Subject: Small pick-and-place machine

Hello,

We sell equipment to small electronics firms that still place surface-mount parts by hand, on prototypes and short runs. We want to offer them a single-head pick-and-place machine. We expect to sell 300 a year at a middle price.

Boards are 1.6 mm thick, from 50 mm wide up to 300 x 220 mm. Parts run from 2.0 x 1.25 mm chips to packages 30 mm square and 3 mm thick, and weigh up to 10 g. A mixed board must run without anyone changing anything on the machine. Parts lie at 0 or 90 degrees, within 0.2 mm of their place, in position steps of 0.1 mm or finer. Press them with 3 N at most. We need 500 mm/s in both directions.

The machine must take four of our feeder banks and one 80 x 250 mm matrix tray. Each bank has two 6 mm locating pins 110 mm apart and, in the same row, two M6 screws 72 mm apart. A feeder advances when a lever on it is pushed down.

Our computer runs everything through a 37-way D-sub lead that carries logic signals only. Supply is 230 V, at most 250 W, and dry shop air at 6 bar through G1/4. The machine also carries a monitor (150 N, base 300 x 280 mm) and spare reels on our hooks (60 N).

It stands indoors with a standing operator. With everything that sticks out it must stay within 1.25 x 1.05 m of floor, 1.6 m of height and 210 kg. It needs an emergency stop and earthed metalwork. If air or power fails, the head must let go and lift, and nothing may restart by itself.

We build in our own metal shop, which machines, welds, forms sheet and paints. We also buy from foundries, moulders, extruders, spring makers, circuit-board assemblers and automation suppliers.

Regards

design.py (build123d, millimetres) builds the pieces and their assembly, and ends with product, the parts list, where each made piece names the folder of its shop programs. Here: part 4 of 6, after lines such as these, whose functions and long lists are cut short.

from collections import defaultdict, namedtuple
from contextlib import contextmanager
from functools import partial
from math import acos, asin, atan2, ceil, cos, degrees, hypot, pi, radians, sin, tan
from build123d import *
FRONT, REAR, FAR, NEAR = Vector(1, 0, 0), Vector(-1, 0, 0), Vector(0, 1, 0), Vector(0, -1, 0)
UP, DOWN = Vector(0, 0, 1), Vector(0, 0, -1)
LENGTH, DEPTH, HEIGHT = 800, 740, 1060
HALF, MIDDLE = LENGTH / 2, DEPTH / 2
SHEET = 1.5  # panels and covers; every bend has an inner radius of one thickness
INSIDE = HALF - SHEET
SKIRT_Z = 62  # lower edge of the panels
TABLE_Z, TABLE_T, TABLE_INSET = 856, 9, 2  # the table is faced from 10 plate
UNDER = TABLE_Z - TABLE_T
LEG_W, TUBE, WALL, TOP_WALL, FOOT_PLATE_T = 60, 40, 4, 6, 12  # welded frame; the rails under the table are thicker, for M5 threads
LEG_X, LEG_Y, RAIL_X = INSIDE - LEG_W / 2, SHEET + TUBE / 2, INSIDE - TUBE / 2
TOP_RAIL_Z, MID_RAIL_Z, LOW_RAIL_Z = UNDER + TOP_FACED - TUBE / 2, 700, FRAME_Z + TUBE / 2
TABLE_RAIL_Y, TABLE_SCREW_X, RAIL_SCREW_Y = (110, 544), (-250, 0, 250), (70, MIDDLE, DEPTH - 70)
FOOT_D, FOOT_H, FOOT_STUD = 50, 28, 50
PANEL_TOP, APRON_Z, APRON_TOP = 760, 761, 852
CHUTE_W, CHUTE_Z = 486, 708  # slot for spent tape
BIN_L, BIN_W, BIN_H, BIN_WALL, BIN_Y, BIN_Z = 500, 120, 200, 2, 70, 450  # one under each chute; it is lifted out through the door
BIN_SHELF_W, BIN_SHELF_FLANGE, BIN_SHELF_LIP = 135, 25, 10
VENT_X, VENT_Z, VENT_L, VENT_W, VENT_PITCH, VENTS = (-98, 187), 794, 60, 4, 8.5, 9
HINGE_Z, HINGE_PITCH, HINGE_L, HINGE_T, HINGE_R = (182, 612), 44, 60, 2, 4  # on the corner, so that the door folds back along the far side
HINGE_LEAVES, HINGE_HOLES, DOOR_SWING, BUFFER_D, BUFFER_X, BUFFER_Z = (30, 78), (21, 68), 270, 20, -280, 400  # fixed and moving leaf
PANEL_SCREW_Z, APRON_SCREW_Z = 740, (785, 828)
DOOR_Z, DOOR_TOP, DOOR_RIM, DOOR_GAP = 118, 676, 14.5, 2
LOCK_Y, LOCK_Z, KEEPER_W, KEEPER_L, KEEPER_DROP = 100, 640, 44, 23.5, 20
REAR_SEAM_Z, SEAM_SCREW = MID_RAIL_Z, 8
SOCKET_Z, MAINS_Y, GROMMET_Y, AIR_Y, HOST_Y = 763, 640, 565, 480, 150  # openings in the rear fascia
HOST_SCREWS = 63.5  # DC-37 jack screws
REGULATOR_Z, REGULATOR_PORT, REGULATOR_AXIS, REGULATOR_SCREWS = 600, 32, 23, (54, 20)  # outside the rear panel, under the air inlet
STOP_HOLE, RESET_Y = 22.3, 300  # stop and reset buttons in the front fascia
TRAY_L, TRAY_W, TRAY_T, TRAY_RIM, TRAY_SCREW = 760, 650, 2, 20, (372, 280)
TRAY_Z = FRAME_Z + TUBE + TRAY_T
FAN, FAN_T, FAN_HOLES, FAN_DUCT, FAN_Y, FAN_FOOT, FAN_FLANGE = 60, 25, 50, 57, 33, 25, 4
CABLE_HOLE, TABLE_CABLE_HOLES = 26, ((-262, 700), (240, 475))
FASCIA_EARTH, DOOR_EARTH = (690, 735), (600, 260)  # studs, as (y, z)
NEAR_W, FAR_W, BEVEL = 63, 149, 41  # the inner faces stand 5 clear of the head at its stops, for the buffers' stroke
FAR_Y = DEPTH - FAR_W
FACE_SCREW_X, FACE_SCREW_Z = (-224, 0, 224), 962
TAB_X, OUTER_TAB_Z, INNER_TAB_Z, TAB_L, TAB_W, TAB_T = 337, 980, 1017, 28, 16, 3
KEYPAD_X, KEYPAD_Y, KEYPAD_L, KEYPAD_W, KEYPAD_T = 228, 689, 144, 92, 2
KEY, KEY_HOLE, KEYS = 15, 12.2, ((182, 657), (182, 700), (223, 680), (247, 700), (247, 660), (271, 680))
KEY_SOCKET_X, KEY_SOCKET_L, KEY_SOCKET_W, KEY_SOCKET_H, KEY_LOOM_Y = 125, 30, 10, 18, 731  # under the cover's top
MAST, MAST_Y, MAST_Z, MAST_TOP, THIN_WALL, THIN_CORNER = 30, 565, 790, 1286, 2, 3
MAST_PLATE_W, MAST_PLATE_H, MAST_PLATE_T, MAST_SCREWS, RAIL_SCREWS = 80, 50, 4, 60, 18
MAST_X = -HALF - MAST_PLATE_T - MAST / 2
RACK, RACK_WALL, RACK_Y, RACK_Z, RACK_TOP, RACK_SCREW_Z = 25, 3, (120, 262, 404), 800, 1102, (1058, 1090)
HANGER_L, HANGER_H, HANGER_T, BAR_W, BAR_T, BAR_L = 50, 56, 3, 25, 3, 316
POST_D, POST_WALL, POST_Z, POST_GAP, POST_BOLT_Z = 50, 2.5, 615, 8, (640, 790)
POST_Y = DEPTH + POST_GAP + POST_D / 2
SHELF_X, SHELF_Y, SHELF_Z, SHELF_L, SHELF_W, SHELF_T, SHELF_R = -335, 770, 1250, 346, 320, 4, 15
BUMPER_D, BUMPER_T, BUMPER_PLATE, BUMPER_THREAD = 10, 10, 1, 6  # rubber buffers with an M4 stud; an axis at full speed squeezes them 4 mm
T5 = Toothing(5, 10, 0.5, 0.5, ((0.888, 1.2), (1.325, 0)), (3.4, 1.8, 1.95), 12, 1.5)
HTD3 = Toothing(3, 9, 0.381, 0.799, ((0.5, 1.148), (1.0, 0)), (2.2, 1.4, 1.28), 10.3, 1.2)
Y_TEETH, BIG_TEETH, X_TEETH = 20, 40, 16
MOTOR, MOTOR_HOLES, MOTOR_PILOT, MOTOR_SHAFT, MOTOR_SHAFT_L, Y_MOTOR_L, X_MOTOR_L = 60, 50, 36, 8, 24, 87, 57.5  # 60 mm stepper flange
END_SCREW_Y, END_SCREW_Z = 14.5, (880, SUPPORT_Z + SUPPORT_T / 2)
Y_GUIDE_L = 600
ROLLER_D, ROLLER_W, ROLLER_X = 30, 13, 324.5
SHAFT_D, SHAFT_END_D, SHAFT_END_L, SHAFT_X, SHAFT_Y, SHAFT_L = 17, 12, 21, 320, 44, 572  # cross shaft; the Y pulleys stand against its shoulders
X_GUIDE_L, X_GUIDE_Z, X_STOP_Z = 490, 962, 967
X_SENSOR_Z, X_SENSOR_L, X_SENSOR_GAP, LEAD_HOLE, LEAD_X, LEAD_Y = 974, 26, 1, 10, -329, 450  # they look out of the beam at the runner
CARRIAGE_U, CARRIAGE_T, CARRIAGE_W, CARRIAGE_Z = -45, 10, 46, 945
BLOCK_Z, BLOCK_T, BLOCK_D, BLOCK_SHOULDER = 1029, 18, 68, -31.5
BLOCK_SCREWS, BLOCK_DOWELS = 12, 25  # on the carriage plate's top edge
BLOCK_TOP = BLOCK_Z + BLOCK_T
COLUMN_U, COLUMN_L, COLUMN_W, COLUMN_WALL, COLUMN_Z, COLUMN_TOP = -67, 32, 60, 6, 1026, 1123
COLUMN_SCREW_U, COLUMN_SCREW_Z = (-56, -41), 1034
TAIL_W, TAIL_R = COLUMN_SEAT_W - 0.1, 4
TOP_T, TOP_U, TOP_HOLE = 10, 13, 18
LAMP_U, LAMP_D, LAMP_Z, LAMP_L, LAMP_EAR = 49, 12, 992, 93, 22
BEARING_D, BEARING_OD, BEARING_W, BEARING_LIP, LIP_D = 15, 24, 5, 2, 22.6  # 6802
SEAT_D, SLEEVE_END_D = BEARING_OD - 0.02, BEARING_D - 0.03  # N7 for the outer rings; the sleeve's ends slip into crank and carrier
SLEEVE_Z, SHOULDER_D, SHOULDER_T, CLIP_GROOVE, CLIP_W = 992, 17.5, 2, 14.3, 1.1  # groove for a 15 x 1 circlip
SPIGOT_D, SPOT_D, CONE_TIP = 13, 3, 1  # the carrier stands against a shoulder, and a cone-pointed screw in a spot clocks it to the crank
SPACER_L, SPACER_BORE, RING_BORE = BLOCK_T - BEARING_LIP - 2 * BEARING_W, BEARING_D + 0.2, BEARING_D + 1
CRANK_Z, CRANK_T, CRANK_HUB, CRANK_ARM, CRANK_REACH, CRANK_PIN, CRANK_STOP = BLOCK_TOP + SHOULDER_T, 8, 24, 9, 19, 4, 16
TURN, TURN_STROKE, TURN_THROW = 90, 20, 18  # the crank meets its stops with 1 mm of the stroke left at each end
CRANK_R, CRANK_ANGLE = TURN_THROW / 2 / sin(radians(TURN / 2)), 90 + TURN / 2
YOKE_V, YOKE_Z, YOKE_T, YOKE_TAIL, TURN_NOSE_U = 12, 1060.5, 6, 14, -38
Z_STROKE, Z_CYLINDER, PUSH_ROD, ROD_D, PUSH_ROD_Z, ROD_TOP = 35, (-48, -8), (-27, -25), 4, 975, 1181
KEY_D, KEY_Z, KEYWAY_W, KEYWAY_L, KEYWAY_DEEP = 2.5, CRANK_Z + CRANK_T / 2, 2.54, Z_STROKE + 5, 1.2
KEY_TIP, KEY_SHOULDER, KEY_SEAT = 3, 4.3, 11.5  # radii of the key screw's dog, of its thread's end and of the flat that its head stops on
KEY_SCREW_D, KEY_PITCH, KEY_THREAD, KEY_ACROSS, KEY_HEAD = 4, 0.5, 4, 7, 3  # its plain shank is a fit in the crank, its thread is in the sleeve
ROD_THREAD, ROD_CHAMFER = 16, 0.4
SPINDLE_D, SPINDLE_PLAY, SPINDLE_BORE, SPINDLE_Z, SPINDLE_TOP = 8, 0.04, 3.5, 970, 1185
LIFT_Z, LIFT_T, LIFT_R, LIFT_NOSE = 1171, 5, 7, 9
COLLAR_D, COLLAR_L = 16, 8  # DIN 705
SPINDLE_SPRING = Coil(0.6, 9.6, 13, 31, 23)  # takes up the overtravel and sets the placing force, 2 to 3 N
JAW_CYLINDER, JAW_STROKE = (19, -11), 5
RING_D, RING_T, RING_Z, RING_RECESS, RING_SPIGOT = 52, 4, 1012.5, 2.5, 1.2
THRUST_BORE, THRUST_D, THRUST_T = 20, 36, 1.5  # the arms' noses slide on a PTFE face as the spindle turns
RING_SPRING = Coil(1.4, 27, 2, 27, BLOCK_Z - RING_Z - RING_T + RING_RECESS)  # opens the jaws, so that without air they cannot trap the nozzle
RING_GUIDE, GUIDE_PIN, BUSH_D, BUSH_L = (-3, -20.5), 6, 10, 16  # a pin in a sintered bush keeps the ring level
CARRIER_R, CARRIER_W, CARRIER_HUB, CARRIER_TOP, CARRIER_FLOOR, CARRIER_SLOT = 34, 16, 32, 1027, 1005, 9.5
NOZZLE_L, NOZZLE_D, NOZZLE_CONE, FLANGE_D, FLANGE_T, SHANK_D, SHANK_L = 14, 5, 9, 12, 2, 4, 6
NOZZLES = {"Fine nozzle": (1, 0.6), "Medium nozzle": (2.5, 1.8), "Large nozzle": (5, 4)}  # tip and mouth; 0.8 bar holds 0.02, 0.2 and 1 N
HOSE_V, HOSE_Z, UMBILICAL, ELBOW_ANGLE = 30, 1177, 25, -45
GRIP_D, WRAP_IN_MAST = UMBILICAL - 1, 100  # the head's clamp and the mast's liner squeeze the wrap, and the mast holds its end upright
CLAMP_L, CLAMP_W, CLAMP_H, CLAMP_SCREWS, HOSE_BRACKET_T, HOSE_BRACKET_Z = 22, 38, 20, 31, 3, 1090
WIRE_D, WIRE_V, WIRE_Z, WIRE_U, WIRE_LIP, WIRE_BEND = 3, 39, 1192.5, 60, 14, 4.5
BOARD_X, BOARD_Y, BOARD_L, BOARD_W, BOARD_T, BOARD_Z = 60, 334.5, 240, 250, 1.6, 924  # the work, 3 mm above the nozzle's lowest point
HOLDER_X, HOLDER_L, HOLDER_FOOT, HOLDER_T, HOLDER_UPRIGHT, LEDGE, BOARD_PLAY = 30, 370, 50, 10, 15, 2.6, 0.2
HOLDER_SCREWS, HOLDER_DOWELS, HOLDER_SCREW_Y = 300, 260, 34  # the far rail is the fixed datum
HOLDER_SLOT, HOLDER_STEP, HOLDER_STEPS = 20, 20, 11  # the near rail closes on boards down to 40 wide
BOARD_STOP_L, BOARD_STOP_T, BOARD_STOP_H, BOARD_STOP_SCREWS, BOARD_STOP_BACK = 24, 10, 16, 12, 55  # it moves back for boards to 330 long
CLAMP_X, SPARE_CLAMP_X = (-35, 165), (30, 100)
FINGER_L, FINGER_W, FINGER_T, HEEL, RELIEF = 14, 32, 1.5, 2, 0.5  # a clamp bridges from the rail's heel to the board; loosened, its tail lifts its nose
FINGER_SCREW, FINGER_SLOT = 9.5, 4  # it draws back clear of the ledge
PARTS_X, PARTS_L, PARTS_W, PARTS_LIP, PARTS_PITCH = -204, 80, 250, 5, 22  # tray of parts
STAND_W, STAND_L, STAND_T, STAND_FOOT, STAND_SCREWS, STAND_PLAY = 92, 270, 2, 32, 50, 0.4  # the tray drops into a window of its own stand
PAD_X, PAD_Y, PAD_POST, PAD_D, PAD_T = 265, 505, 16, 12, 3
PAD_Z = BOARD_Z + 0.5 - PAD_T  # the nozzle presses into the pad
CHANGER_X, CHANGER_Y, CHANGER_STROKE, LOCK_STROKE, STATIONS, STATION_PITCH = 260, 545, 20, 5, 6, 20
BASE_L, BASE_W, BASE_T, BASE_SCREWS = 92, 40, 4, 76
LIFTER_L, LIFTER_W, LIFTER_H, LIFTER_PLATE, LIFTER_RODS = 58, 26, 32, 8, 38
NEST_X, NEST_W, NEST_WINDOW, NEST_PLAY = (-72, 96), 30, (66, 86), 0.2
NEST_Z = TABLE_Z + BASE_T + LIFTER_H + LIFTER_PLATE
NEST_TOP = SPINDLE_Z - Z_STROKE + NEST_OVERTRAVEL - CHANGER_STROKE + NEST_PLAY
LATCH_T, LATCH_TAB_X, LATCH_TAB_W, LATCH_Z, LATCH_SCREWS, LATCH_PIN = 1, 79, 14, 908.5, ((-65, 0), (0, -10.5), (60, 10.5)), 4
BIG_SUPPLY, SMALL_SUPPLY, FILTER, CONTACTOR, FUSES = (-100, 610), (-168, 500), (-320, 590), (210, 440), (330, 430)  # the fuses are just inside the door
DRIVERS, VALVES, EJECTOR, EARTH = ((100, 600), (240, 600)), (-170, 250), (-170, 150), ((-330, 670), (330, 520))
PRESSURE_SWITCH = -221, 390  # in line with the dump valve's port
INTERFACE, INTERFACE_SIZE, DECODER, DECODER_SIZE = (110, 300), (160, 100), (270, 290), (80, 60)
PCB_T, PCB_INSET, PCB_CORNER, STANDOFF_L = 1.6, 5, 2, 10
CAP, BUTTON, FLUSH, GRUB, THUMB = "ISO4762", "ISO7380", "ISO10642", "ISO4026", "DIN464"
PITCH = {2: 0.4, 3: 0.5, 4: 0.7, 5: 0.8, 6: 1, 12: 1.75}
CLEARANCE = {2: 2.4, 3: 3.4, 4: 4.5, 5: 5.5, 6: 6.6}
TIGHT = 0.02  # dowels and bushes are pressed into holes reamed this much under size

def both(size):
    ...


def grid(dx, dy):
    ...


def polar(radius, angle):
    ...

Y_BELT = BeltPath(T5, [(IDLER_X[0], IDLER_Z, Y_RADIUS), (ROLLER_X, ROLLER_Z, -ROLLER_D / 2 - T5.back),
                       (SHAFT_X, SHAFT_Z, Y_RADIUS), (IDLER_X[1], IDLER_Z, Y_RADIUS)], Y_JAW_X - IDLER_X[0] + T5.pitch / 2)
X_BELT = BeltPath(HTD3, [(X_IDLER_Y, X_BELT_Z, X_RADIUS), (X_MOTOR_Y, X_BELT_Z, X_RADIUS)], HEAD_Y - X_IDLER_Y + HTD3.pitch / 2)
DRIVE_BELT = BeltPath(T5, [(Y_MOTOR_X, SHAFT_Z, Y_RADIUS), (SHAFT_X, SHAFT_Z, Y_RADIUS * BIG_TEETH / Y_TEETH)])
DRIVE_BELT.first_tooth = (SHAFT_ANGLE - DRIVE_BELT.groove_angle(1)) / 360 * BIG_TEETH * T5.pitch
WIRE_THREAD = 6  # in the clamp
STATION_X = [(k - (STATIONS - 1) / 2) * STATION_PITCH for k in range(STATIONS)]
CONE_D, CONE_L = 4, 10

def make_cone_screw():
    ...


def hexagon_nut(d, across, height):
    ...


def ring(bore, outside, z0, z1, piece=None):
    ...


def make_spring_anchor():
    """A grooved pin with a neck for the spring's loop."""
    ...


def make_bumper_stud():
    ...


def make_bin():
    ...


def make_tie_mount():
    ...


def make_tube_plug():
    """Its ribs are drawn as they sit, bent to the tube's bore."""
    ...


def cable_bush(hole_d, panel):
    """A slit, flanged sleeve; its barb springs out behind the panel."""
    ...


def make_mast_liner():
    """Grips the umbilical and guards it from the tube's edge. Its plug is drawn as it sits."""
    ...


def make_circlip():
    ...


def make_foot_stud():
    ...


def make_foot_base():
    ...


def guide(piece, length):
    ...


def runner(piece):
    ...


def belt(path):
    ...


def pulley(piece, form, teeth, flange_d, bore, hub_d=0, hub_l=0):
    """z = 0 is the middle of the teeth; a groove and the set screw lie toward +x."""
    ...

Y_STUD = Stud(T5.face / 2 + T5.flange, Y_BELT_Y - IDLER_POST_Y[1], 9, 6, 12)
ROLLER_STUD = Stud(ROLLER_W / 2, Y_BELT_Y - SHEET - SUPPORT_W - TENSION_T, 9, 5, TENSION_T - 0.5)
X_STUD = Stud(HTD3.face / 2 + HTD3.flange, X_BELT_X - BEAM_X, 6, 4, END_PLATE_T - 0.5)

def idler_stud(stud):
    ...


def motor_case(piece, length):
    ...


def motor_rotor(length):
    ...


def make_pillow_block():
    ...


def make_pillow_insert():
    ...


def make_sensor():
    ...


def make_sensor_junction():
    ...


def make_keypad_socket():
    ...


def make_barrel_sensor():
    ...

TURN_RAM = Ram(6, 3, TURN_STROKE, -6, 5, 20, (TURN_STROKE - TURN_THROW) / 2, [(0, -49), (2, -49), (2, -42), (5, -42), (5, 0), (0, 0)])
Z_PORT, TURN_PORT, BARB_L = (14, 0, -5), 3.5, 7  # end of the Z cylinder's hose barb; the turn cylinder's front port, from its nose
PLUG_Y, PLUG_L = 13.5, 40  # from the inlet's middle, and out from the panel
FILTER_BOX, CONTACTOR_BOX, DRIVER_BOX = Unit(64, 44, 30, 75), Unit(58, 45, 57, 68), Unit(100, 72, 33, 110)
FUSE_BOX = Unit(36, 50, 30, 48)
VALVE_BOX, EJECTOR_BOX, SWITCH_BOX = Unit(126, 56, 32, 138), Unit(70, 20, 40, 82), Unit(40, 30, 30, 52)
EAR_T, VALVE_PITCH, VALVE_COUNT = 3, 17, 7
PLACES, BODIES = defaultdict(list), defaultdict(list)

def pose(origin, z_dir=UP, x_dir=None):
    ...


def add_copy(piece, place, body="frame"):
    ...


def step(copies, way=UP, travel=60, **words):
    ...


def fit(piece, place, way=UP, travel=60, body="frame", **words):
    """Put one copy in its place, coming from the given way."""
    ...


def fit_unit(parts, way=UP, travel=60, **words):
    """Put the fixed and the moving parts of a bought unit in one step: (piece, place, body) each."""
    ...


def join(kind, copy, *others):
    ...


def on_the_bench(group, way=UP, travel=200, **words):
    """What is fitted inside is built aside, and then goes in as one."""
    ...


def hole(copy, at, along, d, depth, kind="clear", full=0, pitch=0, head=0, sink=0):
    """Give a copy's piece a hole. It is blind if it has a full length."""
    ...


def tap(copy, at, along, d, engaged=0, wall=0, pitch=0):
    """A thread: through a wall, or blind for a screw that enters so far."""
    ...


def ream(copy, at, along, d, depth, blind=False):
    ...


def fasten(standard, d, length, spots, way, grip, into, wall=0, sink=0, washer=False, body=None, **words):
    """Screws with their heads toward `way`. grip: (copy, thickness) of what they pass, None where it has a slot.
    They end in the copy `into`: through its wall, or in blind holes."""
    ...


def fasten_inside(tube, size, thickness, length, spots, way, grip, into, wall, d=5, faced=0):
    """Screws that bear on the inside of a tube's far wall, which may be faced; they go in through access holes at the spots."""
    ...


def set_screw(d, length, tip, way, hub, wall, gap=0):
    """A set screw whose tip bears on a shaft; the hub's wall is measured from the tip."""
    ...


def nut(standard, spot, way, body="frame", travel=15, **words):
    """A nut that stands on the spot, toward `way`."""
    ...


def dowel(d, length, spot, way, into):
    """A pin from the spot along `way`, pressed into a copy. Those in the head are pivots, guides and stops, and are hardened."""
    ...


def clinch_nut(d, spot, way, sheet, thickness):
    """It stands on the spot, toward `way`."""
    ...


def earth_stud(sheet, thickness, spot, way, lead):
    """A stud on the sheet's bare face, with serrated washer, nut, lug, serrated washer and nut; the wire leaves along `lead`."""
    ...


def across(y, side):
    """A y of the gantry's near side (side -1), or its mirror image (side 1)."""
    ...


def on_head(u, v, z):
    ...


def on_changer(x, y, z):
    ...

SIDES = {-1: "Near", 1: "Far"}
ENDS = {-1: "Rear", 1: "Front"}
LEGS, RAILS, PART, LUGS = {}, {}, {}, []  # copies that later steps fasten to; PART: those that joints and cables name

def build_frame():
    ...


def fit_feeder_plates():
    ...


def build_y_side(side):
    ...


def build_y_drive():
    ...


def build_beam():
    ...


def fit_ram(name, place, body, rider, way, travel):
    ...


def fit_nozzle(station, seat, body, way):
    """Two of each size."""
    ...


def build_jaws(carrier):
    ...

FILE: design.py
def build_head():
    axis = on_head(0, 0, 0)
    crank_pin = polar(CRANK_R, CRANK_ANGLE)
    dowels = [on_head(CARRIAGE_U + CARRIAGE_T / 2, v, BLOCK_Z) for v in both(BLOCK_DOWELS)]
    for spot in dowels:
        ream(PART["carriage"], spot, DOWN, 3 - TIGHT, 8.5, blind=True)
        dowel(3, 16, spot - UP * 8, UP, PART["carriage"])
    with on_the_bench("centring head", UP, 120):
        body = fit("Bearing block", Pos(axis + UP * BLOCK_Z), body="head")
        for spot in dowels:
            ream(body, spot + UP * BLOCK_T, DOWN, 3 + TIGHT, BLOCK_T)
        for z in (BLOCK_Z + BEARING_LIP, BLOCK_TOP - BEARING_W):
            if PLACES["Bearing outer"]:
                fit("Bearing spacer", Pos(axis + UP * (z - SPACER_L)), UP, 20, "sleeve")
            outer, _ = fit_unit([("Bearing outer", Pos(axis + UP * z), "head"), ("Bearing inner", Pos(axis + UP * z), "sleeve")], UP, 25)
            join("press", outer, body)
        sleeve = fit("Sleeve", Pos(axis + UP * SLEEVE_Z), UP, 70, "sleeve")
        join("press", sleeve, "Bearing inner-1", "Bearing inner-2")
        join("snap", fit("Circlip", Pos(axis + UP * (BLOCK_Z + BEARING_LIP - 1)), DOWN, 45, "sleeve"), sleeve)
        for angle, s in ((CRANK_ANGLE, 1), (CRANK_ANGLE - TURN, -1)):  # the quarter turn's two stops
            spot = axis + polar(CRANK_STOP, angle) + polar((CRANK_ARM + 3) / 2, angle + s * 90) + UP * BLOCK_TOP
            ream(body, spot, DOWN, 3 - TIGHT, 7.5, blind=True)
            PART["turn stop", s] = dowel(3, 16, spot - UP * 7, UP, body)
        spindle = PART["spindle"] = fit("Spindle", Pos(axis + UP * SPINDLE_Z), UP, 100, "spindle")
        ream(spindle, axis + UP * SPINDLE_Z, UP, SHANK_D, SHANK_L + 1, blind=True)
        tap(spindle, axis + UP * SPINDLE_TOP, DOWN, 5, 4)
        crank = fit("Crank", pose(axis + UP * CRANK_Z, UP, polar(1, CRANK_ANGLE)), UP, 140, "sleeve")
        ream(crank, axis + UP * (CRANK_Z + CRANK_T), DOWN, BEARING_D, CRANK_T)
        ream(crank, axis + crank_pin + UP * (CRANK_Z + CRANK_T), DOWN, CRANK_PIN - TIGHT, CRANK_T)
        dowel(CRANK_PIN, 14, axis + crank_pin + UP * CRANK_Z, UP, crank)
        hole(crank, on_head(0, -KEY_SEAT, KEY_Z), FAR, KEY_SCREW_D + TIGHT, KEY_SEAT - BEARING_D / 2 + 0.5, "reamed")
        tap(sleeve, on_head(0, -BEARING_D / 2, KEY_Z), FAR, KEY_SCREW_D, wall=(BEARING_D - SPINDLE_D) / 2 + 0.6, pitch=KEY_PITCH)
        fit("Key screw", pose(on_head(0, -KEY_SEAT, KEY_Z), NEAR), NEAR, 12, "sleeve")
        ream(body, on_head(*RING_GUIDE, BLOCK_TOP), DOWN, BUSH_D - TIGHT, BLOCK_T)
        join("press", fit("Guide bush", Pos(on_head(*RING_GUIDE, BLOCK_Z)), UP, 25, "head"), body)
        fit("Ring spring", Pos(axis + UP * (BLOCK_Z - RING_SPRING.fitted)), DOWN, 65, "head")
        tap(body, on_head(*JAW_CYLINDER, BLOCK_TOP), DOWN, 14, wall=BLOCK_T, pitch=1)
        fit_ram("Jaw cylinder", pose(on_head(*JAW_CYLINDER, BLOCK_Z), DOWN), "head", "jaw ring", UP, 45)
        nut("ISO4035 M4", on_head(*JAW_CYLINDER, RING_Z + RING_T), UP, "jaw ring", comes=DOWN)
        with on_the_bench("jaw ring", DOWN, 85):
            jaw_ring = fit("Jaw ring", Pos(axis + UP * RING_Z), body="jaw ring")
            ream(jaw_ring, on_head(*RING_GUIDE, RING_Z + RING_T), DOWN, GUIDE_PIN - TIGHT, RING_T)
            dowel(GUIDE_PIN, 40, on_head(*RING_GUIDE, RING_Z), UP, jaw_ring)
            join("glue", fit("Thrust washer", Pos(axis + UP * (RING_Z - THRUST_T)), DOWN, 10, "jaw ring"), jaw_ring)
        hole(jaw_ring, on_head(*JAW_CYLINDER, RING_Z + RING_T), DOWN, CLEARANCE[4], RING_T)  # the rod finds its own place before its nuts are tightened
        nut("ISO4035 M4", on_head(*JAW_CYLINDER, RING_Z), DOWN, "jaw ring")
        carrier = fit("Jaw carrier", Pos(axis + UP * SLEEVE_Z), DOWN, 65, "sleeve")
        ream(carrier, axis + UP * SLEEVE_Z, UP, SPIGOT_D, CARRIER_FLOOR - SLEEVE_Z)
        way, middle, spigot = polar(1, -45), axis + UP * (SLEEVE_Z + CARRIER_FLOOR) / 2, (SLEEVE_END_D - BEARING_D + SPIGOT_D) / 2
        hole(sleeve, middle + way * spigot, -way, 1.5, 1.2, full=1.2, head=SPOT_D)
        tap(carrier, middle + way * CARRIER_HUB / 2, -way, CONE_D, wall=(CARRIER_HUB - SPIGOT_D) / 2 + 1)
        fit("Cone screw", pose(middle + way * (spigot - (SPOT_D - CONE_TIP) / 2 + CONE_L), way, UP), way, CONE_L + 2, "sleeve")
        build_jaws(carrier)
        fit("Lamp", Pos(on_head(LAMP_U, 0, LAMP_Z)), UP, 70, "head")
        ream(body, on_head(LAMP_U, 0, BLOCK_TOP), DOWN, LAMP_D + 0.05, BLOCK_T)
        set_screw(3, 4, on_head(LAMP_U + LAMP_D / 2, 0, BLOCK_Z + BLOCK_T / 2), FRONT, body, (LAMP_EAR - LAMP_D) / 2)
    spots = [on_head(CARRIAGE_U + CARRIAGE_T / 2, v, BLOCK_TOP) for v in both(BLOCK_SCREWS)]
    fasten(CAP, 4, 22, spots, UP, [(body, BLOCK_T)], PART["carriage"], sink=4.5)
    yoke_at = on_head(crank_pin.X, YOKE_V, YOKE_Z)
    yoke = fit("Yoke", Pos(yoke_at), UP, 15, "yoke")
    tap(yoke, yoke_at + REAR * YOKE_TAIL, FRONT, 3, 5)
    column = fit("Head column", Pos(on_head(COLUMN_U, 0, COLUMN_Z)), REAR, 40, "head")
    for side in SIDES:
        fasten(CAP, 3, 12, [on_head(u, side * COLUMN_W / 2, COLUMN_SCREW_Z) for u in COLUMN_SCREW_U], FAR * side, [(column, (COLUMN_W - TAIL_W) / 2)], body)
    tap(column, on_head(COLUMN_U, YOKE_V, YOKE_Z), FRONT, 10, wall=COLUMN_WALL, pitch=1)
    with on_the_bench("turn cylinder", REAR, 55):
        fit_ram("Turn cylinder", pose(on_head(TURN_NOSE_U, YOKE_V, YOKE_Z), FRONT), "head", "yoke", UP, 20)
        nut("ISO4035 M3", yoke_at + REAR * YOKE_TAIL, REAR, "yoke", comes=FRONT)
    nut("ISO4035 M10x1", on_head(COLUMN_U, YOKE_V, YOKE_Z), REAR, "head", 25)
    port = on_head(TURN_NOSE_U - TURN_PORT, YOKE_V, YOKE_Z + TURN_RAM.outline[-2][0])
    tap(PART["Turn cylinder"], port, DOWN, 3, wall=3.4)
    fit("Hose barb", Pos(port), UP, 10, "head")
    top_z, lift_top = COLUMN_TOP + TOP_T, LIFT_Z + LIFT_T
    with on_the_bench("top plate", UP, 80):
        top = fit("Top plate", Pos(axis + UP * COLUMN_TOP), body="head")
        tap(top, on_head(*Z_CYLINDER, top_z), DOWN, 10, wall=TOP_T, pitch=1)
        hole(top, axis + UP * top_z, DOWN, TOP_HOLE, TOP_T)
        fit_ram("Z cylinder", Pos(on_head(*Z_CYLINDER, COLUMN_TOP)), "head", "lift", DOWN, 70)
        join("clamp", fit("Reed switch", Pos(on_head(*Z_CYLINDER, COLUMN_TOP - 14)), DOWN, 70, "head"), PART["Z cylinder"])
    wall = COLUMN_WALL / 2
    spots = [on_head(COLUMN_U + wall, 0, top_z)] + [on_head(COLUMN_SCREW_U[1], side * (COLUMN_W / 2 - wall), top_z) for side in SIDES]
    fasten(BUTTON, 3, 16, spots, UP, [(top, TOP_T)], column)
    hole(top, on_head(*PUSH_ROD, top_z), DOWN, CLEARANCE[4], TOP_T)
    ream(body, on_head(*PUSH_ROD, BLOCK_TOP), DOWN, ROD_D + 0.1, BLOCK_T)
    fit("Push rod", Pos(on_head(*PUSH_ROD, PUSH_ROD_Z)), UP, 170, "lift")
    seat = LIFT_Z - SPINDLE_SPRING.fitted

    def collar(z, travel):
        copy = fit("Collar", Pos(axis + UP * z), UP, travel, "spindle")
        set_screw(4, 4, on_head((SPINDLE_D - SPINDLE_PLAY) / 2, 0, z + COLLAR_L / 2), FRONT, copy, (COLLAR_D - SPINDLE_D + SPINDLE_PLAY) / 2)

    collar(seat - COLLAR_L, 55)
    fit("Spindle spring", Pos(axis + UP * seat), UP, 45, "spindle")
    for spot in (Z_CYLINDER, PUSH_ROD):
        nut("ISO4035 M4", on_head(*spot, LIFT_Z), DOWN, "lift", comes=UP)
    lift = fit("Lift plate", Pos(axis + UP * LIFT_Z), UP, 20, "lift")
    hole(lift, axis + UP * lift_top, DOWN, SPINDLE_D + 0.2, LIFT_T)
    for spot in (Z_CYLINDER, PUSH_ROD):
        hole(lift, on_head(*spot, lift_top), DOWN, CLEARANCE[4], LIFT_T)
        nut("ISO4035 M4", on_head(*spot, lift_top), UP, "lift")
    collar(lift_top, 15)
    fit("Elbow", pose(axis + UP * SPINDLE_TOP, UP, polar(1, ELBOW_ANGLE)), UP, 10, "spindle")
    join("press", fit_nozzle(0, axis + UP * SPINDLE_Z, "spindle", DOWN)[1], spindle)  # a push fit that the changer undoes
    bracket = fit("Hose bracket", Pos(on_head(COLUMN_U, HOSE_V, HOSE_Z - CLAMP_H)), REAR, 40, "head")
    spots = [on_head(COLUMN_U - HOSE_BRACKET_T, HOSE_V - CLAMP_W / 2 + 8, HOSE_BRACKET_Z + dz) for dz in (8, 24)]
    fasten(BUTTON, 3, 8, spots, REAR, [(bracket, HOSE_BRACKET_T)], column, COLUMN_WALL)
    middle = on_head(COLUMN_U + CLAMP_L / 2, HOSE_V, HOSE_Z)
    lower, upper = (fit("Hose clamp", pose(middle, FRONT, way), UP, 30, "head") for way in (NEAR, FAR))
    fasten(CAP, 3, 45, [middle + (0, v, CLAMP_H) for v in both(CLAMP_SCREWS)], UP, [(upper, CLAMP_H), (lower, CLAMP_H)], bracket, HOSE_BRACKET_T)
    socket = on_head(COLUMN_U + CLAMP_L, WIRE_V, WIRE_Z)
    tap(upper, socket, REAR, WIRE_D, WIRE_THREAD)
    with on_the_bench("hose guide", FRONT, 15):
        fit("Hose guide", Pos(socket + REAR * WIRE_THREAD), body="head")
        nut("ISO4035 M3", socket, FRONT, "head", comes=REAR)


def build_changer():
    table, foot = PART["table"], TABLE_Z + BASE_T
    with on_the_bench("changer base", UP, 50):
        base = fit("Changer base", Pos(on_changer(0, 0, TABLE_Z)))
        body, slide = fit_unit([("Changer cylinder", Pos(on_changer(0, 0, foot))), ("Changer slide", Pos(on_changer(0, 0, foot)), "rack")])
        fasten(FLUSH, 4, 10, [on_changer(s * 10, s * 8, TABLE_Z) for s in (-1, 1)], DOWN, [(base, BASE_T)], body)
    fasten(CAP, 5, 12, [on_changer(x, 0, foot) for x in both(BASE_SCREWS)], UP, [(base, BASE_T)], table, TABLE_T)
    rack = fit("Nozzle rack", Pos(on_changer(0, 0, NEST_Z)), UP, 20, "rack")
    height, pocket = round(NEST_TOP - NEST_Z, 3), FLANGE_T + NEST_PLAY
    fasten(CAP, 4, 20, [on_changer(s * STATION_PITCH, -s * 8, NEST_TOP) for s in (-1, 1)], UP, [(rack, height)], slide, LIFTER_PLATE, sink=4.5)
    for x in STATION_X:
        hole(rack, on_changer(x, 0, NEST_TOP), DOWN, NOZZLE_D + 1, height, head=FLANGE_D + 0.2, sink=pocket)
    for k in range(1, STATIONS):  # the first station's nozzle is in the spindle
        join("rests", fit_nozzle(k, on_changer(STATION_X[k], 0, NEST_TOP - NEST_PLAY), "rack", UP)[0], rack)
    latch = fit("Lock plate", Pos(on_changer(0, 0, NEST_TOP)), UP, 25, "lock plate")
    for spot in LATCH_SCREWS:
        tap(rack, on_changer(*spot, NEST_TOP), DOWN, 3, 6)
        fit("Shoulder screw", Pos(on_changer(*spot, NEST_TOP)), UP, 12, "rack")
    tap(rack, on_changer(NEST_X[1], 0, LATCH_Z), REAR, 10, wall=NEST_X[1] - NEST_WINDOW[1], pitch=1)
    hole(latch, on_changer(LATCH_TAB_X, 0, LATCH_Z), REAR, CLEARANCE[3], LATCH_T)
    with on_the_bench("lock cylinder", FRONT, 25):
        fit_ram("Lock cylinder", pose(on_changer(NEST_WINDOW[1] - 1, 0, LATCH_Z), REAR), "rack", "lock plate", UP, 20)
        nut("ISO4035 M3", on_changer(LATCH_TAB_X, 0, LATCH_Z), FRONT, "lock plate", comes=REAR)
    nut("ISO4035 M3", on_changer(LATCH_TAB_X - LATCH_T, 0, LATCH_Z), REAR, "lock plate", path=[REAR * 5, DOWN * 20])
    nut("ISO4035 M10x1", on_changer(NEST_X[1], 0, LATCH_Z), FRONT, "rack", 25)
    post = fit("Test post", Pos(PAD_X, PAD_Y, TABLE_Z))
    fasten(CAP, 6, 20, [(PAD_X, PAD_Y, UNDER)], DOWN, [(table, TABLE_T)], post)
    join("glue", fit("Test pad", Pos(PAD_X, PAD_Y, PAD_Z), UP, 10), post)


def build_board_holder():
    """The board is pushed into the corner between the datum rail's ledge and the stop."""
    table, foot = PART["table"], TABLE_Z + HOLDER_T
    faces = {-1: BOARD_Y - BOARD_W / 2 - BOARD_PLAY + LEDGE, 1: BOARD_Y + BOARD_W / 2 - LEDGE}
    near, far = (faces[side] + side * HOLDER_SCREW_Y for side in SIDES)
    pins = [Vector(HOLDER_X + dx, far, TABLE_Z) for dx in both(HOLDER_DOWELS)]
    for pin in pins:
        ream(table, pin, DOWN, 6 - TIGHT, TABLE_T)
        dowel(6, 16, pin - UP * 8, UP, table)
    rails = {side: fit(piece, pose((HOLDER_X, faces[side], TABLE_Z), UP, REAR * side), UP, 15) for side, piece in zip(SIDES, ("Board rail", "Datum rail"))}
    ream(rails[1], pins[0], UP, 6 + TIGHT, HOLDER_T)
    fasten(CAP, 5, 16, [(HOLDER_X + dx, far, foot) for dx in both(HOLDER_SCREWS)], UP, [(rails[1], HOLDER_T)], table, TABLE_T)
    fasten(THUMB, 4, 16, [(HOLDER_X + dx, near, foot) for dx in both(HOLDER_SCREWS)], UP, [(None, HOLDER_T)], table, TABLE_T)
    for k in range(1, HOLDER_STEPS):  # the near rail moves in for narrower boards
        for dx in both(HOLDER_SCREWS):
            tap(table, (HOLDER_X + dx, near + k * HOLDER_STEP, TABLE_Z), DOWN, 4, wall=TABLE_T)
    centre = Vector(BOARD_X - (BOARD_L + BOARD_STOP_L) / 2, faces[1], BOARD_Z - BOARD_STOP_H / 2)
    stop = fit("Board stop", pose(centre, NEAR), NEAR, 20)
    fasten(CAP, 4, 20, [centre + (dx, -BOARD_STOP_T, 0) for dx in both(BOARD_STOP_SCREWS)], NEAR, [(stop, BOARD_STOP_T)], rails[1], HOLDER_UPRIGHT)
    for dx in both(BOARD_STOP_SCREWS):
        tap(rails[1], centre + FRONT * (dx - BOARD_STOP_BACK), FAR, 4, wall=HOLDER_UPRIGHT)
    fit("Work board", Pos(BOARD_X, BOARD_Y, BOARD_Z), UP, 10)
    for side, rail in rails.items():
        y = faces[side] + side * FINGER_SCREW
        for x in CLAMP_X:
            fit("Board clamp", pose((x, faces[side], BOARD_Z), UP, REAR * side), UP, 10)
            fasten(THUMB, 3, 8, [(x, y, BOARD_Z + FINGER_T)], UP, [(None, FINGER_T + RELIEF)], rail)
        for x in SPARE_CLAMP_X:  # for shorter boards
            tap(rail, (x, y, BOARD_Z - RELIEF), DOWN, 3, 8 - FINGER_T - RELIEF)
    stand = fit("Tray stand", Pos(PARTS_X, BOARD_Y, TABLE_Z), UP, 20)
    spots = [(PARTS_X + dx, BOARD_Y + dy, TABLE_Z + STAND_T) for dx, dy in grid(STAND_SCREWS, STAND_L - 2 * (STAND_FOOT - 7))]
    fasten(BUTTON, 4, 10, spots, UP, [(stand, STAND_T)], table, TABLE_T)
    join("rests", fit("Parts tray", Pos(PARTS_X, BOARD_Y, BOARD_Z), UP, 10), stand)


def build_tray():
    under = TRAY_Z - TRAY_T
    with on_the_bench("tray", path=[UP * 15, FRONT * LENGTH]):
        tray = fit("Tray", Pos(0, MIDDLE, under))
        for piece, (x, y), size, row in (("Interface board", INTERFACE, INTERFACE_SIZE, (-1, 0, 1)), ("Changer board", DECODER, DECODER_SIZE, (-1, 1))):
            corners = [Vector(x + k * (size[0] / 2 - PCB_INSET), y + dy, under) for k in row for dy in both(size[1] - 2 * PCB_INSET)]
            standoffs = [add_copy("Standoff", Pos(corner)) for corner in corners]
            step(standoffs, DOWN, 15)
            join("press", tray, *standoffs)
            board = fit(piece, Pos(x, y, under + STANDOFF_L))
            for corner in corners:
                hole(tray, corner, UP, 4.2, TRAY_T)
                hole(board, corner + UP * STANDOFF_L, UP, 3.2, PCB_T)
            fasten(BUTTON, 3, 8, [corner + UP * (STANDOFF_L + PCB_T) for corner in corners], UP, [(None, PCB_T)], None, body="frame")
        for piece, (x, y), d, length, holes in (("24 V supply", BIG_SUPPLY, 4, 6, grid(150, 50)), ("5 V supply", SMALL_SUPPLY, 3, 4, [(dx, 0) for dx in both(55)])):
            unit = fit(piece, pose((x, y, TRAY_Z), UP, REAR))
            fasten(BUTTON, d, length, [(x + dx, y + dy, under) for dx, dy in holes], DOWN, [(tray, TRAY_T)], unit)
        units = [("Mains filter", FILTER, FILTER_BOX), ("Fuse block", FUSES, FUSE_BOX), ("Contactor", CONTACTOR, CONTACTOR_BOX),
                 *[("Stepper driver", spot, DRIVER_BOX) for spot in DRIVERS],
                 ("Valve manifold", VALVES, VALVE_BOX), ("Ejector", EJECTOR, EJECTOR_BOX), ("Pressure switch", PRESSURE_SWITCH, SWITCH_BOX)]
        for piece, (x, y), box in units:
            for dx in both(box.ears):
                clinch_nut(3, Vector(x + dx, y, under), DOWN, tray, TRAY_T)
            unit = fit(piece, Pos(x, y, TRAY_Z))
            fasten(BUTTON, 3, 8, [(x + dx, y, TRAY_Z + EAR_T) for dx in both(box.ears)], UP, [(unit, EAR_T)], None)
        for spot, lead in zip(EARTH, (FRONT, FAR)):
            earth_stud(tray, TRAY_T, (*spot, TRAY_Z), UP, lead)
    for end in ENDS:
        spots = [(end * TRAY_SCREW[0], MIDDLE + dy, TRAY_Z) for dy in (-TRAY_SCREW[1], TRAY_SCREW[1])]
        fasten(BUTTON, 4, 8, spots, UP, [(tray, TRAY_T)], RAILS[end, LOW_RAIL_Z], WALL)
    for x in VENT_X:
        centre = Vector(x, FAN_Y, VENT_Z)
        with on_the_bench(f"fan {len(PLACES['Fan']) + 1}", NEAR, 70):
            bracket = fit("Fan bracket", Pos(centre))
            fit("Fan", pose(centre, NEAR), NEAR, 20)
            fasten(BUTTON, 4, 10, [centre + (dx, SHEET, dz) for dx, dz in grid(FAN_HOLES, FAN_HOLES)], FAR, [(bracket, SHEET)], None)
            for dx, dz in grid(FAN_HOLES, FAN_HOLES):
                nut("ISO4032 M4", centre + (dx, -FAN_FLANGE, dz), NEAR, path=[NEAR * 6, Vector(dx, 0, dz) / 2])
        fasten(BUTTON, 4, 8, [(x + dx, FAN_Y + FAN_FOOT - 9, UNDER - SHEET) for dx in both(FAN_HOLES - 14)], DOWN, [(bracket, SHEET)], PART["table"], TABLE_T, travel=110)


def fit_key(face, outward, panel):
    fit("Key", pose(face, outward), outward, 25)
    fit("Key nut", pose(face - outward * panel, -outward), -outward, 25)


def fit_side_panels():
    for side, name in SIDES.items():
        y, outward = MIDDLE + side * MIDDLE, FAR * side
        with on_the_bench(f"{name} panel".lower(), outward, 160):
            panel = PART[side, "panel"] = fit(f"{name} panel", pose((0, y, SKIRT_Z), UP, REAR * side))
            chute, hood = (fit(piece, pose((0, y, CHUTE_Z), UP, REAR * side), -outward) for piece in ("Chute", "Chute hood"))
            join("weld", chute, panel, hood)
            shelf = fit("Bin shelf", pose((0, y, BIN_Z), UP, REAR * side), -outward)
            join("weld", shelf, panel)
        join("rests", fit("Tape bin", Pos(0, y - side * BIN_Y, BIN_Z), path=[UP * (BIN_SHELF_LIP + 2), outward * -BIN_SHELF_W, FRONT * LENGTH]), shelf)
        band = PART[side, "apron"] = fit(f"{name} apron", pose((0, y, APRON_Z), UP, REAR * side), outward)
        for end in ENDS:
            hinged = [] if (end, side) == (1, 1) else [z + dz for z in HINGE_Z for dz in both(HINGE_PITCH)]  # at the door the hinges' screws hold it
            for copy, heights in ((panel, hinged + [PANEL_SCREW_Z]), (band, APRON_SCREW_Z)):
                fasten(BUTTON, 4, 8, [(end * HALF, y - side * LEG_Y, z) for z in heights], FRONT * end, [(copy, SHEET)], LEGS[end, side], WALL)


HINGE_PIN = HALF + HINGE_R, DEPTH + HINGE_R


def close_cabinet():
    def screw_panel(copy, end, *rows):
        for rail_z, z in rows:
            fasten(BUTTON, 4, 8, [(end * HALF, y, z) for y in RAIL_SCREW_Y], FRONT * end, [(copy, SHEET)], RAILS[end, rail_z], TOP_WALL if rail_z == TOP_RAIL_Z else WALL)

    with on_the_bench("front fascia", FRONT, 60):
        fascia = fit("Front fascia", pose((INSIDE, MIDDLE, SOCKET_Z), FRONT))
        place = pose((HALF, MIDDLE, SOCKET_Z), FRONT)
        fit_unit([("Stop button", place), ("Stop button head", place)], FRONT, 20)
        fit("Stop button nut", pose((INSIDE, MIDDLE, SOCKET_Z), REAR), REAR, 20)
        fit("Stop button contacts", place, REAR, 20)
        fit_key(Vector(HALF, RESET_Y, SOCKET_Z), FRONT, SHEET)
    screw_panel(fascia, 1, (TOP_RAIL_Z, TOP_RAIL_Z), (MID_RAIL_Z, MID_RAIL_Z))
    screw_panel(fit("Kick plate", pose((INSIDE, MIDDLE, SKIRT_Z), FRONT), FRONT), 1, (LOW_RAIL_Z, LOW_RAIL_Z))
    rail_under = MID_RAIL_Z - TUBE / 2
    keeper = fit("Door keeper", Pos(HALF - DOOR_RIM, LOCK_Y, rail_under), DOWN, 30)
    spots = [(HALF - DOOR_RIM - KEEPER_L + 9, LOCK_Y + dy, rail_under - SHEET) for dy in both(KEEPER_W - 16)]
    fasten(BUTTON, 4, 8, spots, DOWN, [(keeper, SHEET)], RAILS[1, MID_RAIL_Z], WALL)
    join("glue", fit("Door buffer", pose((BUFFER_X, DEPTH, BUFFER_Z), NEAR), FAR, 10), PART[1, "panel"])
    lock, leaves = pose((HALF, LOCK_Y, LOCK_Z), FRONT, UP), []
    with on_the_bench("door", FRONT, 40):
        door = fit("Door", pose((HALF, MIDDLE, DOOR_Z), REAR, NEAR), body="door")
        for z in HINGE_Z:
            spots = [Vector(HALF, HINGE_PIN[1] - HINGE_HOLES[1], z + dz) for dz in both(HINGE_PITCH)]
            for spot in spots:
                clinch_nut(4, spot + REAR * SHEET, REAR, door, SHEET)
            place = Pos(*HINGE_PIN, z)
            fixed, moving = fit_unit([("Hinge", place), ("Hinge leaf", place, "door")], FRONT, 20)
            fasten(BUTTON, 4, 8, [spot + FRONT * HINGE_T for spot in spots], FRONT, [(moving, HINGE_T)], None)
            leaves.append(fixed)
        fit_unit([("Lock barrel", lock, "door"), ("Lock plug", lock, "door lock")], FRONT, 25)
        fit("Lock nut", pose((INSIDE, LOCK_Y, LOCK_Z), REAR), REAR, 25, "door")
        earth_stud(door, SHEET, (INSIDE, *DOOR_EARTH), REAR, UP)
    for fixed, z in zip(leaves, HINGE_Z):
        spots = [(HINGE_PIN[0] - HINGE_HOLES[0], DEPTH + HINGE_T, z + dz) for dz in both(HINGE_PITCH)]
        fasten(BUTTON, 4, 8, spots, FAR, [(fixed, HINGE_T), (PART[1, "panel"], SHEET)], LEGS[1, 1], WALL)
    fit("Lock cam", lock, body="door lock", path=[REAR * 20, FAR * 200 + DOWN * 100, REAR * LENGTH])
    with on_the_bench("rear fascia", REAR, 60):
        fascia = fit("Rear fascia", pose((-INSIDE, MIDDLE, SOCKET_Z), REAR, NEAR))
        mains, grommet, air, host = (pose((-HALF, y, SOCKET_Z), REAR, NEAR) for y in (MAINS_Y, GROMMET_Y, AIR_Y, HOST_Y))
        join("snap", fascia, fit("Mains inlet", mains, REAR, 30), fit("Grommet", grommet, REAR, 10))
        fit("Air inlet", air, REAR, 30)
        fit("Air inlet nut", pose((-INSIDE, AIR_Y, SOCKET_Z), FRONT), FRONT, 25)
        socket = fit("Host socket", host, REAR, 20)
        fasten(BUTTON, 3, 6, [(-HALF - 1, HOST_Y + dy, SOCKET_Z) for dy in both(HOST_SCREWS)], REAR, [(socket, 1), (fascia, SHEET)], None)
        for dy in both(HOST_SCREWS):
            nut("ISO4032 M3", (-INSIDE, HOST_Y + dy, SOCKET_Z), FRONT)
        earth_stud(fascia, SHEET, (-INSIDE, *FASCIA_EARTH), FRONT, NEAR)
        join("press", fit("Host plug", host, REAR, 10), socket)  # both plugs are held by their contacts
        join("press", fit("Mains plug", pose((-HALF, MAINS_Y + PLUG_Y, SOCKET_Z), REAR, NEAR), REAR, 20), "Mains inlet-1")
    screw_panel(fascia, -1, (TOP_RAIL_Z, TOP_RAIL_Z), (MID_RAIL_Z, REAR_SEAM_Z + SEAM_SCREW))
    with on_the_bench("rear panel", REAR, 60):
        panel = fit("Rear panel", pose((-INSIDE, MIDDLE, SKIRT_Z), REAR, NEAR))
        spots = [Vector(-HALF, AIR_Y + dy, REGULATOR_Z + REGULATOR_SCREWS[1]) for dy in both(REGULATOR_SCREWS[0])]
        for spot in spots:
            clinch_nut(4, spot + FRONT * SHEET, FRONT, panel, SHEET)
        regulator = fit("Filter regulator", pose((-HALF, AIR_Y, REGULATOR_Z), REAR, NEAR), REAR, 20)
        fasten(BUTTON, 4, 8, [spot + REAR * EAR_T for spot in spots], REAR, [(regulator, EAR_T)], None)
    screw_panel(panel, -1, (MID_RAIL_Z, REAR_SEAM_Z - SEAM_SCREW), (LOW_RAIL_Z, LOW_RAIL_Z))
    PART["rear fascia"] = fascia


def close_housings():
    for side, name in SIDES.items():
        start, width = (0, NEAR_W) if side < 0 else (FAR_Y, FAR_W)
        tabs = []
        for end in ENDS:
            piece = f"{name} {ENDS[end].lower()}"
            with on_the_bench(piece.lower() + " end", FRONT * end, 220):
                shell = fit(piece + " end", pose((end * HALF, start, TABLE_Z), FAR, REAR))
                side_plate = fit(piece + " cheek", pose((end * HALF, start + width - SHEET, TABLE_Z), FAR, REAR), FAR, 20)
                join("weld", shell, side_plate)
                for face, outward, wall in ((start, NEAR, shell), (start + width, FAR, side_plate)):
                    spot = Vector(end * TAB_X, face, OUTER_TAB_Z if outward == FAR * side else INNER_TAB_Z)
                    tab = fit("Tab", pose(spot + FRONT * end * (TAB_L / 2 - 7) - outward * SHEET, -outward, FRONT * end), REAR * end, 30)
                    join("weld", tab, wall)
                    tabs.append((tab, spot, outward))
            for z, copy in zip(END_SCREW_Z, (PART[side, end, "pier"], PART[side, "support"])):
                fasten(BUTTON, 4, 8, [(end * HALF, across(END_SCREW_Y, side), z)], FRONT * end, [(shell, SHEET)], copy)
        if side < 0:
            cover = fit("Near cover", Pos(0, start, HEIGHT), UP, 120)
            fasten(BUTTON, 3, 8, [(x, 0, FACE_SCREW_Z) for x in FACE_SCREW_X], NEAR, [(cover, SHEET)], PART[side, "support"])
        else:
            with on_the_bench("far cover", UP, 120):
                cover = fit("Far cover", Pos(0, start, HEIGHT))
                keypad = fit("Keypad panel", Pos(KEYPAD_X, KEYPAD_Y, HEIGHT), UP, 10)
                for x, y in KEYS:
                    hole(keypad, (x, y, HEIGHT + KEYPAD_T), DOWN, KEY_HOLE, KEYPAD_T)
                    hole(cover, (x, y, HEIGHT), DOWN, KEY_HOLE, SHEET)
                    fit_key(Vector(x, y, HEIGHT + KEYPAD_T), UP, KEYPAD_T + SHEET)
                join("glue", fit("Keypad socket", Pos(KEY_SOCKET_X, KEY_LOOM_Y, HEIGHT - SHEET - KEY_SOCKET_H), DOWN, 20), cover)
        for tab, spot, outward in tabs:
            fasten(BUTTON, 3, 5, [spot], outward, [(cover, SHEET)], tab, TAB_T)

def fit_rear_fittings():
    rail, fascia, heights = RAILS[-1, TOP_RAIL_Z], PART["rear fascia"], [TOP_RAIL_Z + dz for dz in both(RAIL_SCREWS)]
    with on_the_bench("mast", REAR, 30):
        foot = fit("Mast plate", pose((-HALF, MAST_Y, TOP_RAIL_Z), REAR))
        mast = fit("Mast", Pos(MAST_X, MAST_Y, MAST_Z), REAR)
        join("weld", mast, foot)
        join("press", fit("Mast liner", Pos(MAST_X, MAST_Y, MAST_TOP), UP, 20), mast)
    spots = [(-HALF - MAST_PLATE_T, MAST_Y + dy, z) for dy in both(MAST_SCREWS) for z in heights]
    fasten(CAP, 5, 12, spots, REAR, [(foot, MAST_PLATE_T), (fascia, SHEET)], rail, TOP_WALL)
    uprights = []
    for y in RACK_Y:
        uprights.append(fit("Rack upright", Pos(-HALF - RACK / 2, y, RACK_Z), REAR, 30))
        fasten_inside(uprights[-1], RACK, RACK_WALL, 10, [(-HALF - RACK, y, z) for z in heights], REAR, [(fascia, SHEET)], rail, TOP_WALL)
    with on_the_bench("reel bar", UP, 70):
        bar = fit("Reel bar", Pos(-HALF - HANGER_L + BAR_W / 2, RACK_Y[1], RACK_TOP))
        hangers = [fit("Rack hanger", pose((-HALF, y - RACK / 2, RACK_TOP), NEAR), DOWN, 20) for y in RACK_Y]
        join("weld", bar, *hangers)
    for y, hanger, upright in zip(RACK_Y, hangers, uprights):
        fasten(BUTTON, 3, 6, [(-HALF - RACK / 2, y - RACK / 2 - HANGER_T, z) for z in RACK_SCREW_Z], NEAR, [(hanger, HANGER_T)], upright, RACK_WALL)


def fit_post():
    with on_the_bench("shelf", FAR, 40):
        post = fit("Post", Pos(-LEG_X, POST_Y, POST_Z))
        cradles = [fit("Post cradle", Pos(-LEG_X, DEPTH, z), NEAR, 20) for z in POST_BOLT_Z]
        join("weld", post, fit("Shelf", Pos(SHELF_X, SHELF_Y, SHELF_Z)), *cradles)
        join("press", fit("Tube plug", Pos(-LEG_X, POST_Y, POST_Z), DOWN, 20), post)
    for z, cradle, skin in zip(POST_BOLT_Z, cradles, (PART[1, "panel"], PART[1, "apron"])):
        fasten_inside(LEGS[-1, 1], TUBE, WALL, 12, [(-LEG_X, DEPTH - SHEET - TUBE, z)], NEAR, [(skin, SHEET)], cradle, POST_GAP + 0.5, 6)


build_frame()
fit_feeder_plates()
for gantry_side in SIDES:
    build_y_side(gantry_side)
build_y_drive()
build_changer()
build_board_holder()
build_beam()
build_head()
build_tray()
fit_side_panels()
fit_post()
close_cabinet()
close_housings()
fit_rear_fittings()


# ================================================================ the pieces
SHEET_STEEL, MILD, STAINLESS, ALLOY = "steel DC01", "mild steel S235", "stainless steel 304", "aluminium 6061-T6"
WHITE, DARK = "#e6e3e1 paint", "dark grey paint"
MADE = {  # material and finish: pieces
    (MILD, DARK): ["Leg", "Post leg", "Front top rail", "Rear top rail", "Front middle rail", "Rear middle rail", "Bottom rail", "Side rail", "Table rail", "Foot plate"],
    (MILD, "blackened steel"): ["Table", "Tension plate", "Y belt keeper", "Motor bracket"],
    (MILD, WHITE): ["Post", "Post cradle", "Shelf"],
    (SHEET_STEEL, WHITE): ["Near panel", "Far panel", "Chute", "Chute hood", "Near apron", "Far apron", "Front fascia", "Rear fascia", "Rear panel", "Kick plate", "Door",
                           "Near front end", "Near rear end", "Far front end", "Far rear end", "Near front cheek", "Near rear cheek", "Far front cheek",
                           "Far rear cheek", "Tab", "Near cover", "Far cover", "Near liner", "Far liner", "Bin shelf", "Cable trough"],
    ("galvanised steel DX51D", "zinc steel"): ["Tray", "Fan bracket", "Door keeper"],
    ("aluminium 5052-H32", WHITE): ["Beam cover"],
    ("aluminium 5052-H32", "black aluminium"): ["Keypad panel"],
    (STAINLESS, "stainless steel"): ["Mast", "Mast plate", "Rack upright", "Rack hanger", "Reel bar", "Feeder plate", "Board clamp", "Lock plate", "Hose bracket",
                                     "Hose guide", "Push rod", "Jaw arm", "Tray stand"],
    ("stainless steel 303", "stainless steel"): [*NOZZLES, "Jaw ring", "Bearing spacer", "Crank"],
    ("stainless steel 420", "ground steel"): ["Broad tip", "Blade tip", "Key screw"],
    ("hardened shaft steel", "ground steel"): ["Spindle"],
    ("steel C45", "zinc steel"): ["Near support", "Far support", "Cross shaft"],
    ("phosphor bronze", "bronze"): ["Sleeve", "Yoke"],
    ("spring steel", "steel"): ["Jaw spring", "Spindle spring", "Ring spring"],
    (ALLOY, "aluminium"): ["Pier", "Stop", "Idler post", "Near saddle", "Far saddle", "Y belt jaw", "Motor plate", "Idler plate", "X belt jaw", "X belt keeper",
                           "Carriage plate", "Head column", "Top plate", "Lift plate", "Hose clamp", "Test post", "Changer base", "Y stop", "Board stop"],
    (ALLOY, "#77706e paint"): ["Bearing block", "Jaw carrier", "Nozzle rack"],
    ("aluminium 6063-T6", "aluminium"): ["Beam", "Board rail", "Datum rail"],
    ("rubber NBR", "#a03028 rubber"): ["Test pad"],
    ("FR4", "green"): ["Interface board", "Changer board"],
}


def thread(d, pitch, z0, z1, male=True):
    return {"male": male, "d": d, "pitch": pitch, "from": [0, 0, z0], "to": [0, 0, z1]}


def sold(name, material, finish, grams, *threads, **words):
    return {"bought": name, "material": material, "finish": finish, "grams": grams, "threads": list(threads), **words}


def stud_thread(stud):
    return thread(stud.thread, PITCH[stud.thread], -stud.seat, -stud.seat - stud.length)


def rod_thread(ram, length):
    return thread(ram.rod, PITCH[ram.rod], ram.tip - length, ram.tip)


def belt_entry(kind, path, form, grams):
    """An open belt is cut from the roll and its ends meet in the clamp; it is drawn as one loop"""
    return sold(f"timing belt {kind}, {path.toothing.width} wide, {form}, {path.teeth} teeth", "rubber", "black rubber", grams, flexible=True)


MADE_THREADS = {"Push rod": [thread(4, 0.7, ROD_TOP - PUSH_ROD_Z - ROD_THREAD, ROD_TOP - PUSH_ROD_Z)],
                "Key screw": [thread(KEY_SCREW_D, KEY_PITCH, KEY_SHOULDER - KEY_SEAT, KEY_SHOULDER - KEY_SEAT + KEY_THREAD)],
                "Hose guide": [{"male": True, "d": 3, "pitch": 0.5, "from": [0, 0, 0], "to": [2 * WIRE_THREAD, 0, 0]}]}
FOOT, LOCK, DOOR_HINGE = "levelling foot M12, base 50, 450 kg", "cam lock 19 mm, cam 35, keyed alike", "corner hinge 270 deg, 60 high, leaves 30 and 78, steel, holes for M4"
Y_GUIDE, X_GUIDE = (f"miniature profile rail 15 with one wiped carriage, {length} long" for length in (Y_GUIDE_L, X_GUIDE_L))
Y_STEPPER, X_STEPPER = (f"five-phase stepper motor 60 mm, flange tapped M4, 0.72 deg, {torque} N m, 24 V 1.4 A a phase, keyed socket" for torque in (1.66, 0.83))
Y_IDLER, X_IDLER = "idler pulley T5, 20 teeth, two ball bearings on a stud M6", "idler pulley HTD 3M, 16 teeth, two ball bearings on a stud M4"
ROLLER, PILLOW = "tension roller 30 x 13, two ball bearings on a stud M5", "pillow block KP003 with ball bearing, shaft 17"
Z_AIR, TURN_AIR = "air cylinder 10 x 35, single-acting, pushed out by a spring of 4 to 8 N, magnetic piston", "screw-in air cylinder 6 x 20, double-acting, M10x1"
JAW_AIR, LOCK_AIR = "screw-in air cylinder 10 x 5, single-acting, pulled in by air, pushed out by a spring of 5 to 7 N, M14x1", "screw-in air cylinder 6 x 5, single-acting, M10x1"
LIFT_AIR, STOP_BUTTON = "guided compact air cylinder 12 x 20, double-acting", "emergency stop button 22 mm, mushroom 40, twist release, 2 NC, 24 V 6 A"
PUSH_KEY, BULKHEAD = "square push button 15 mm, momentary, 24 V 1 A", "bulkhead union for 6 mm tube, 10 bar"
BARREL_SENSOR = "inductive sensor M5x0.5, flush, 24 V, NPN open collector, range 1.5 mm"
BUFFER = "rubber buffer 10 x 10, 55 Shore A, with one stud M4 x 6"
BOUGHT = {  # piece: (its shape, its entry)
    "Foot stud": (make_foot_stud, sold(FOOT, "steel", "zinc steel", 72, thread(12, 1.75, 0, FOOT_STUD))),
    "Foot base": (make_foot_base, sold(FOOT, "rubber", "black rubber", 30)),
    "Y rail": (lambda: guide("Y rail", Y_GUIDE_L), sold(Y_GUIDE, "bearing steel", "ground steel", 636)),
    "Y runner": (lambda: runner("Y runner"), sold(Y_GUIDE, "bearing steel", "ground steel", 59)),
    "X rail": (lambda: guide("X rail", X_GUIDE_L), sold(X_GUIDE, "bearing steel", "ground steel", 519)),
    "X runner": (lambda: runner("X runner"), sold(X_GUIDE, "bearing steel", "ground steel", 59)),
    "Bumper": (lambda: ring(0, BUMPER_D, BUMPER_PLATE, BUMPER_T), sold(BUFFER, "rubber", "black rubber", 0.8)),
    "Bumper stud": (make_bumper_stud, sold(BUFFER, "steel", "zinc steel", 1.2, thread(4, 0.7, 0, -BUMPER_THREAD))),
    "Tape bin": (make_bin, sold("plastic bin 500 x 120 x 200", "pp", "grey plastic", 550)),
    "Tie mount": (make_tie_mount, sold("self-adhesive cable tie mount 12 x 12", "pa6", "white plastic", 0.5)),
    "Y belt": (lambda: belt(Y_BELT), belt_entry("T5", Y_BELT, "open", 45)),
    "Drive belt": (lambda: belt(DRIVE_BELT), belt_entry("T5", DRIVE_BELT, "endless", 8)),
    "X belt": (lambda: belt(X_BELT), belt_entry("HTD 3M", X_BELT, "open", 30)),
    "Y pulley": (lambda: pulley("Y pulley", T5, Y_TEETH, 36, SHAFT_END_D, 23, 6), sold("toothed pulley T5, 20 teeth, bore 12", "aluminium", "aluminium", 30)),
    "Y motor pulley": (lambda: pulley("Y motor pulley", T5, Y_TEETH, 36, MOTOR_SHAFT, 23, 6), sold("toothed pulley T5, 20 teeth, bore 8", "aluminium", "aluminium", 34)),
    "Big pulley": (lambda: pulley("Big pulley", T5, BIG_TEETH, 70, SHAFT_D, 40, 8), sold("toothed pulley T5, 40 teeth, bore 17", "aluminium", "aluminium", 139)),
    "X pulley": (lambda: pulley("X pulley", HTD3, X_TEETH, 18, MOTOR_SHAFT, 16, 5), sold("toothed pulley HTD 3M, 16 teeth, bore 8", "aluminium", "aluminium", 6)),
    "Y idler": (lambda: pulley("Y idler", T5, Y_TEETH, 36, Y_STUD.axle + 0.06), sold(Y_IDLER, "aluminium", "aluminium", 32)),
    "Y idler stud": (lambda: idler_stud(Y_STUD), sold(Y_IDLER, "steel", "zinc steel", 13, stud_thread(Y_STUD))),
    "X idler": (lambda: pulley("X idler", HTD3, X_TEETH, 18, X_STUD.axle + 0.06), sold(X_IDLER, "aluminium", "aluminium", 6)),
    "X idler stud": (lambda: idler_stud(X_STUD), sold(X_IDLER, "steel", "zinc steel", 5, stud_thread(X_STUD))),
    "Tension roller": (lambda: ring(ROLLER_STUD.axle + 0.06, ROLLER_D, *both(ROLLER_W)), sold(ROLLER, "aluminium", "aluminium", 28)),
    "Tension roller stud": (lambda: idler_stud(ROLLER_STUD), sold(ROLLER, "steel", "zinc steel", 11, stud_thread(ROLLER_STUD))),
    "Pillow block": (make_pillow_block, sold(PILLOW, "zinc", "zinc steel", 130)),
    "Pillow insert": (make_pillow_insert, sold(PILLOW, "bearing steel", "ground steel", 70)),
    "Y motor": (lambda: motor_case("Y motor", Y_MOTOR_L), sold(Y_STEPPER, "steel", "black paint", 1000)),
    "Y motor rotor": (lambda: motor_rotor(Y_MOTOR_L), sold(Y_STEPPER, "steel", "ground steel", 300)),
    "X motor": (lambda: motor_case("X motor", X_MOTOR_L), sold(X_STEPPER, "steel", "black paint", 630)),
    "X motor rotor": (lambda: motor_rotor(X_MOTOR_L), sold(X_STEPPER, "steel", "ground steel", 170)),
    "Proximity sensor": (make_sensor, sold("flat inductive sensor 24 V, NPN open collector, range 4 mm on all metals (factor 1)", "pbt", "black plastic", 8)),
    "Barrel sensor": (make_barrel_sensor, sold(BARREL_SENSOR, "stainless steel", "stainless steel", 3, thread(5, 0.5, 0, 5 - X_SENSOR_L))),
    "Barrel sensor nut": (lambda: hexagon_nut(5, 7, 2.5), sold(BARREL_SENSOR, "stainless steel", "stainless steel", 0.4, thread(5, 0.5, 0, 2.5, False))),
    "Sensor junction": (make_sensor_junction, sold("junction box for three sensors, 24 V, spring terminals, with a keyed plug for the main lead", "pbt", "black plastic", 14)),
    "Keypad socket": (make_keypad_socket, sold("keyed in-line connector, 7 poles, in a self-adhesive holder", "pa6", "white plastic", 5)),
    "Thrust washer": (lambda: ring(THRUST_BORE, THRUST_D, 0, THRUST_T), sold("dry thrust washer 20 x 36 x 1.5, PTFE on a steel back", "steel with a PTFE face", "dark grey plastic", 7.5)),
    "Cone screw": (make_cone_screw, sold("set screw with cone point ISO 4027 M4x10", "steel", "blackened steel", 0.6, thread(CONE_D, PITCH[CONE_D], 0, (CONE_D - CONE_TIP) / 2 - CONE_L))),
    "Bearing outer": (lambda: ring(17.96, BEARING_OD, 0, BEARING_W), {"bought": "BEARING 6802"}),
    "Bearing inner": (lambda: ring(BEARING_D, 17.9, 0, BEARING_W), {"bought": "BEARING 6802"}),
    "Circlip": (make_circlip, sold("circlip DIN 471 15 x 1", "spring steel", "blackened steel", 0.7, flexible=True)),
    "Collar": (lambda: ring(SPINDLE_D, COLLAR_D, 0, COLLAR_L, "Collar"), sold("set collar DIN 705 8", "steel", "zinc steel", 9)),
    "Spring anchor": (make_spring_anchor, sold("grooved pin with neck DIN 1469 C 2.5 x 14", "steel", "zinc steel", 0.5)),
    "Tube plug": (make_tube_plug, sold("tube end plug for tube dia. 50 x 1-2.5", "ldpe", "black plastic", 12)),
    "Mast liner": (make_mast_liner, sold(f"cable outlet plug for tube 30 x 30 x 2, bore {GRIP_D}", "ldpe", "grey plastic", 4)),
    "Table bush": (lambda: cable_bush(CABLE_HOLE, TABLE_T), sold("split snap bush for a 26 hole, panel 9", "pa6", "black plastic", 2, flexible=True)),
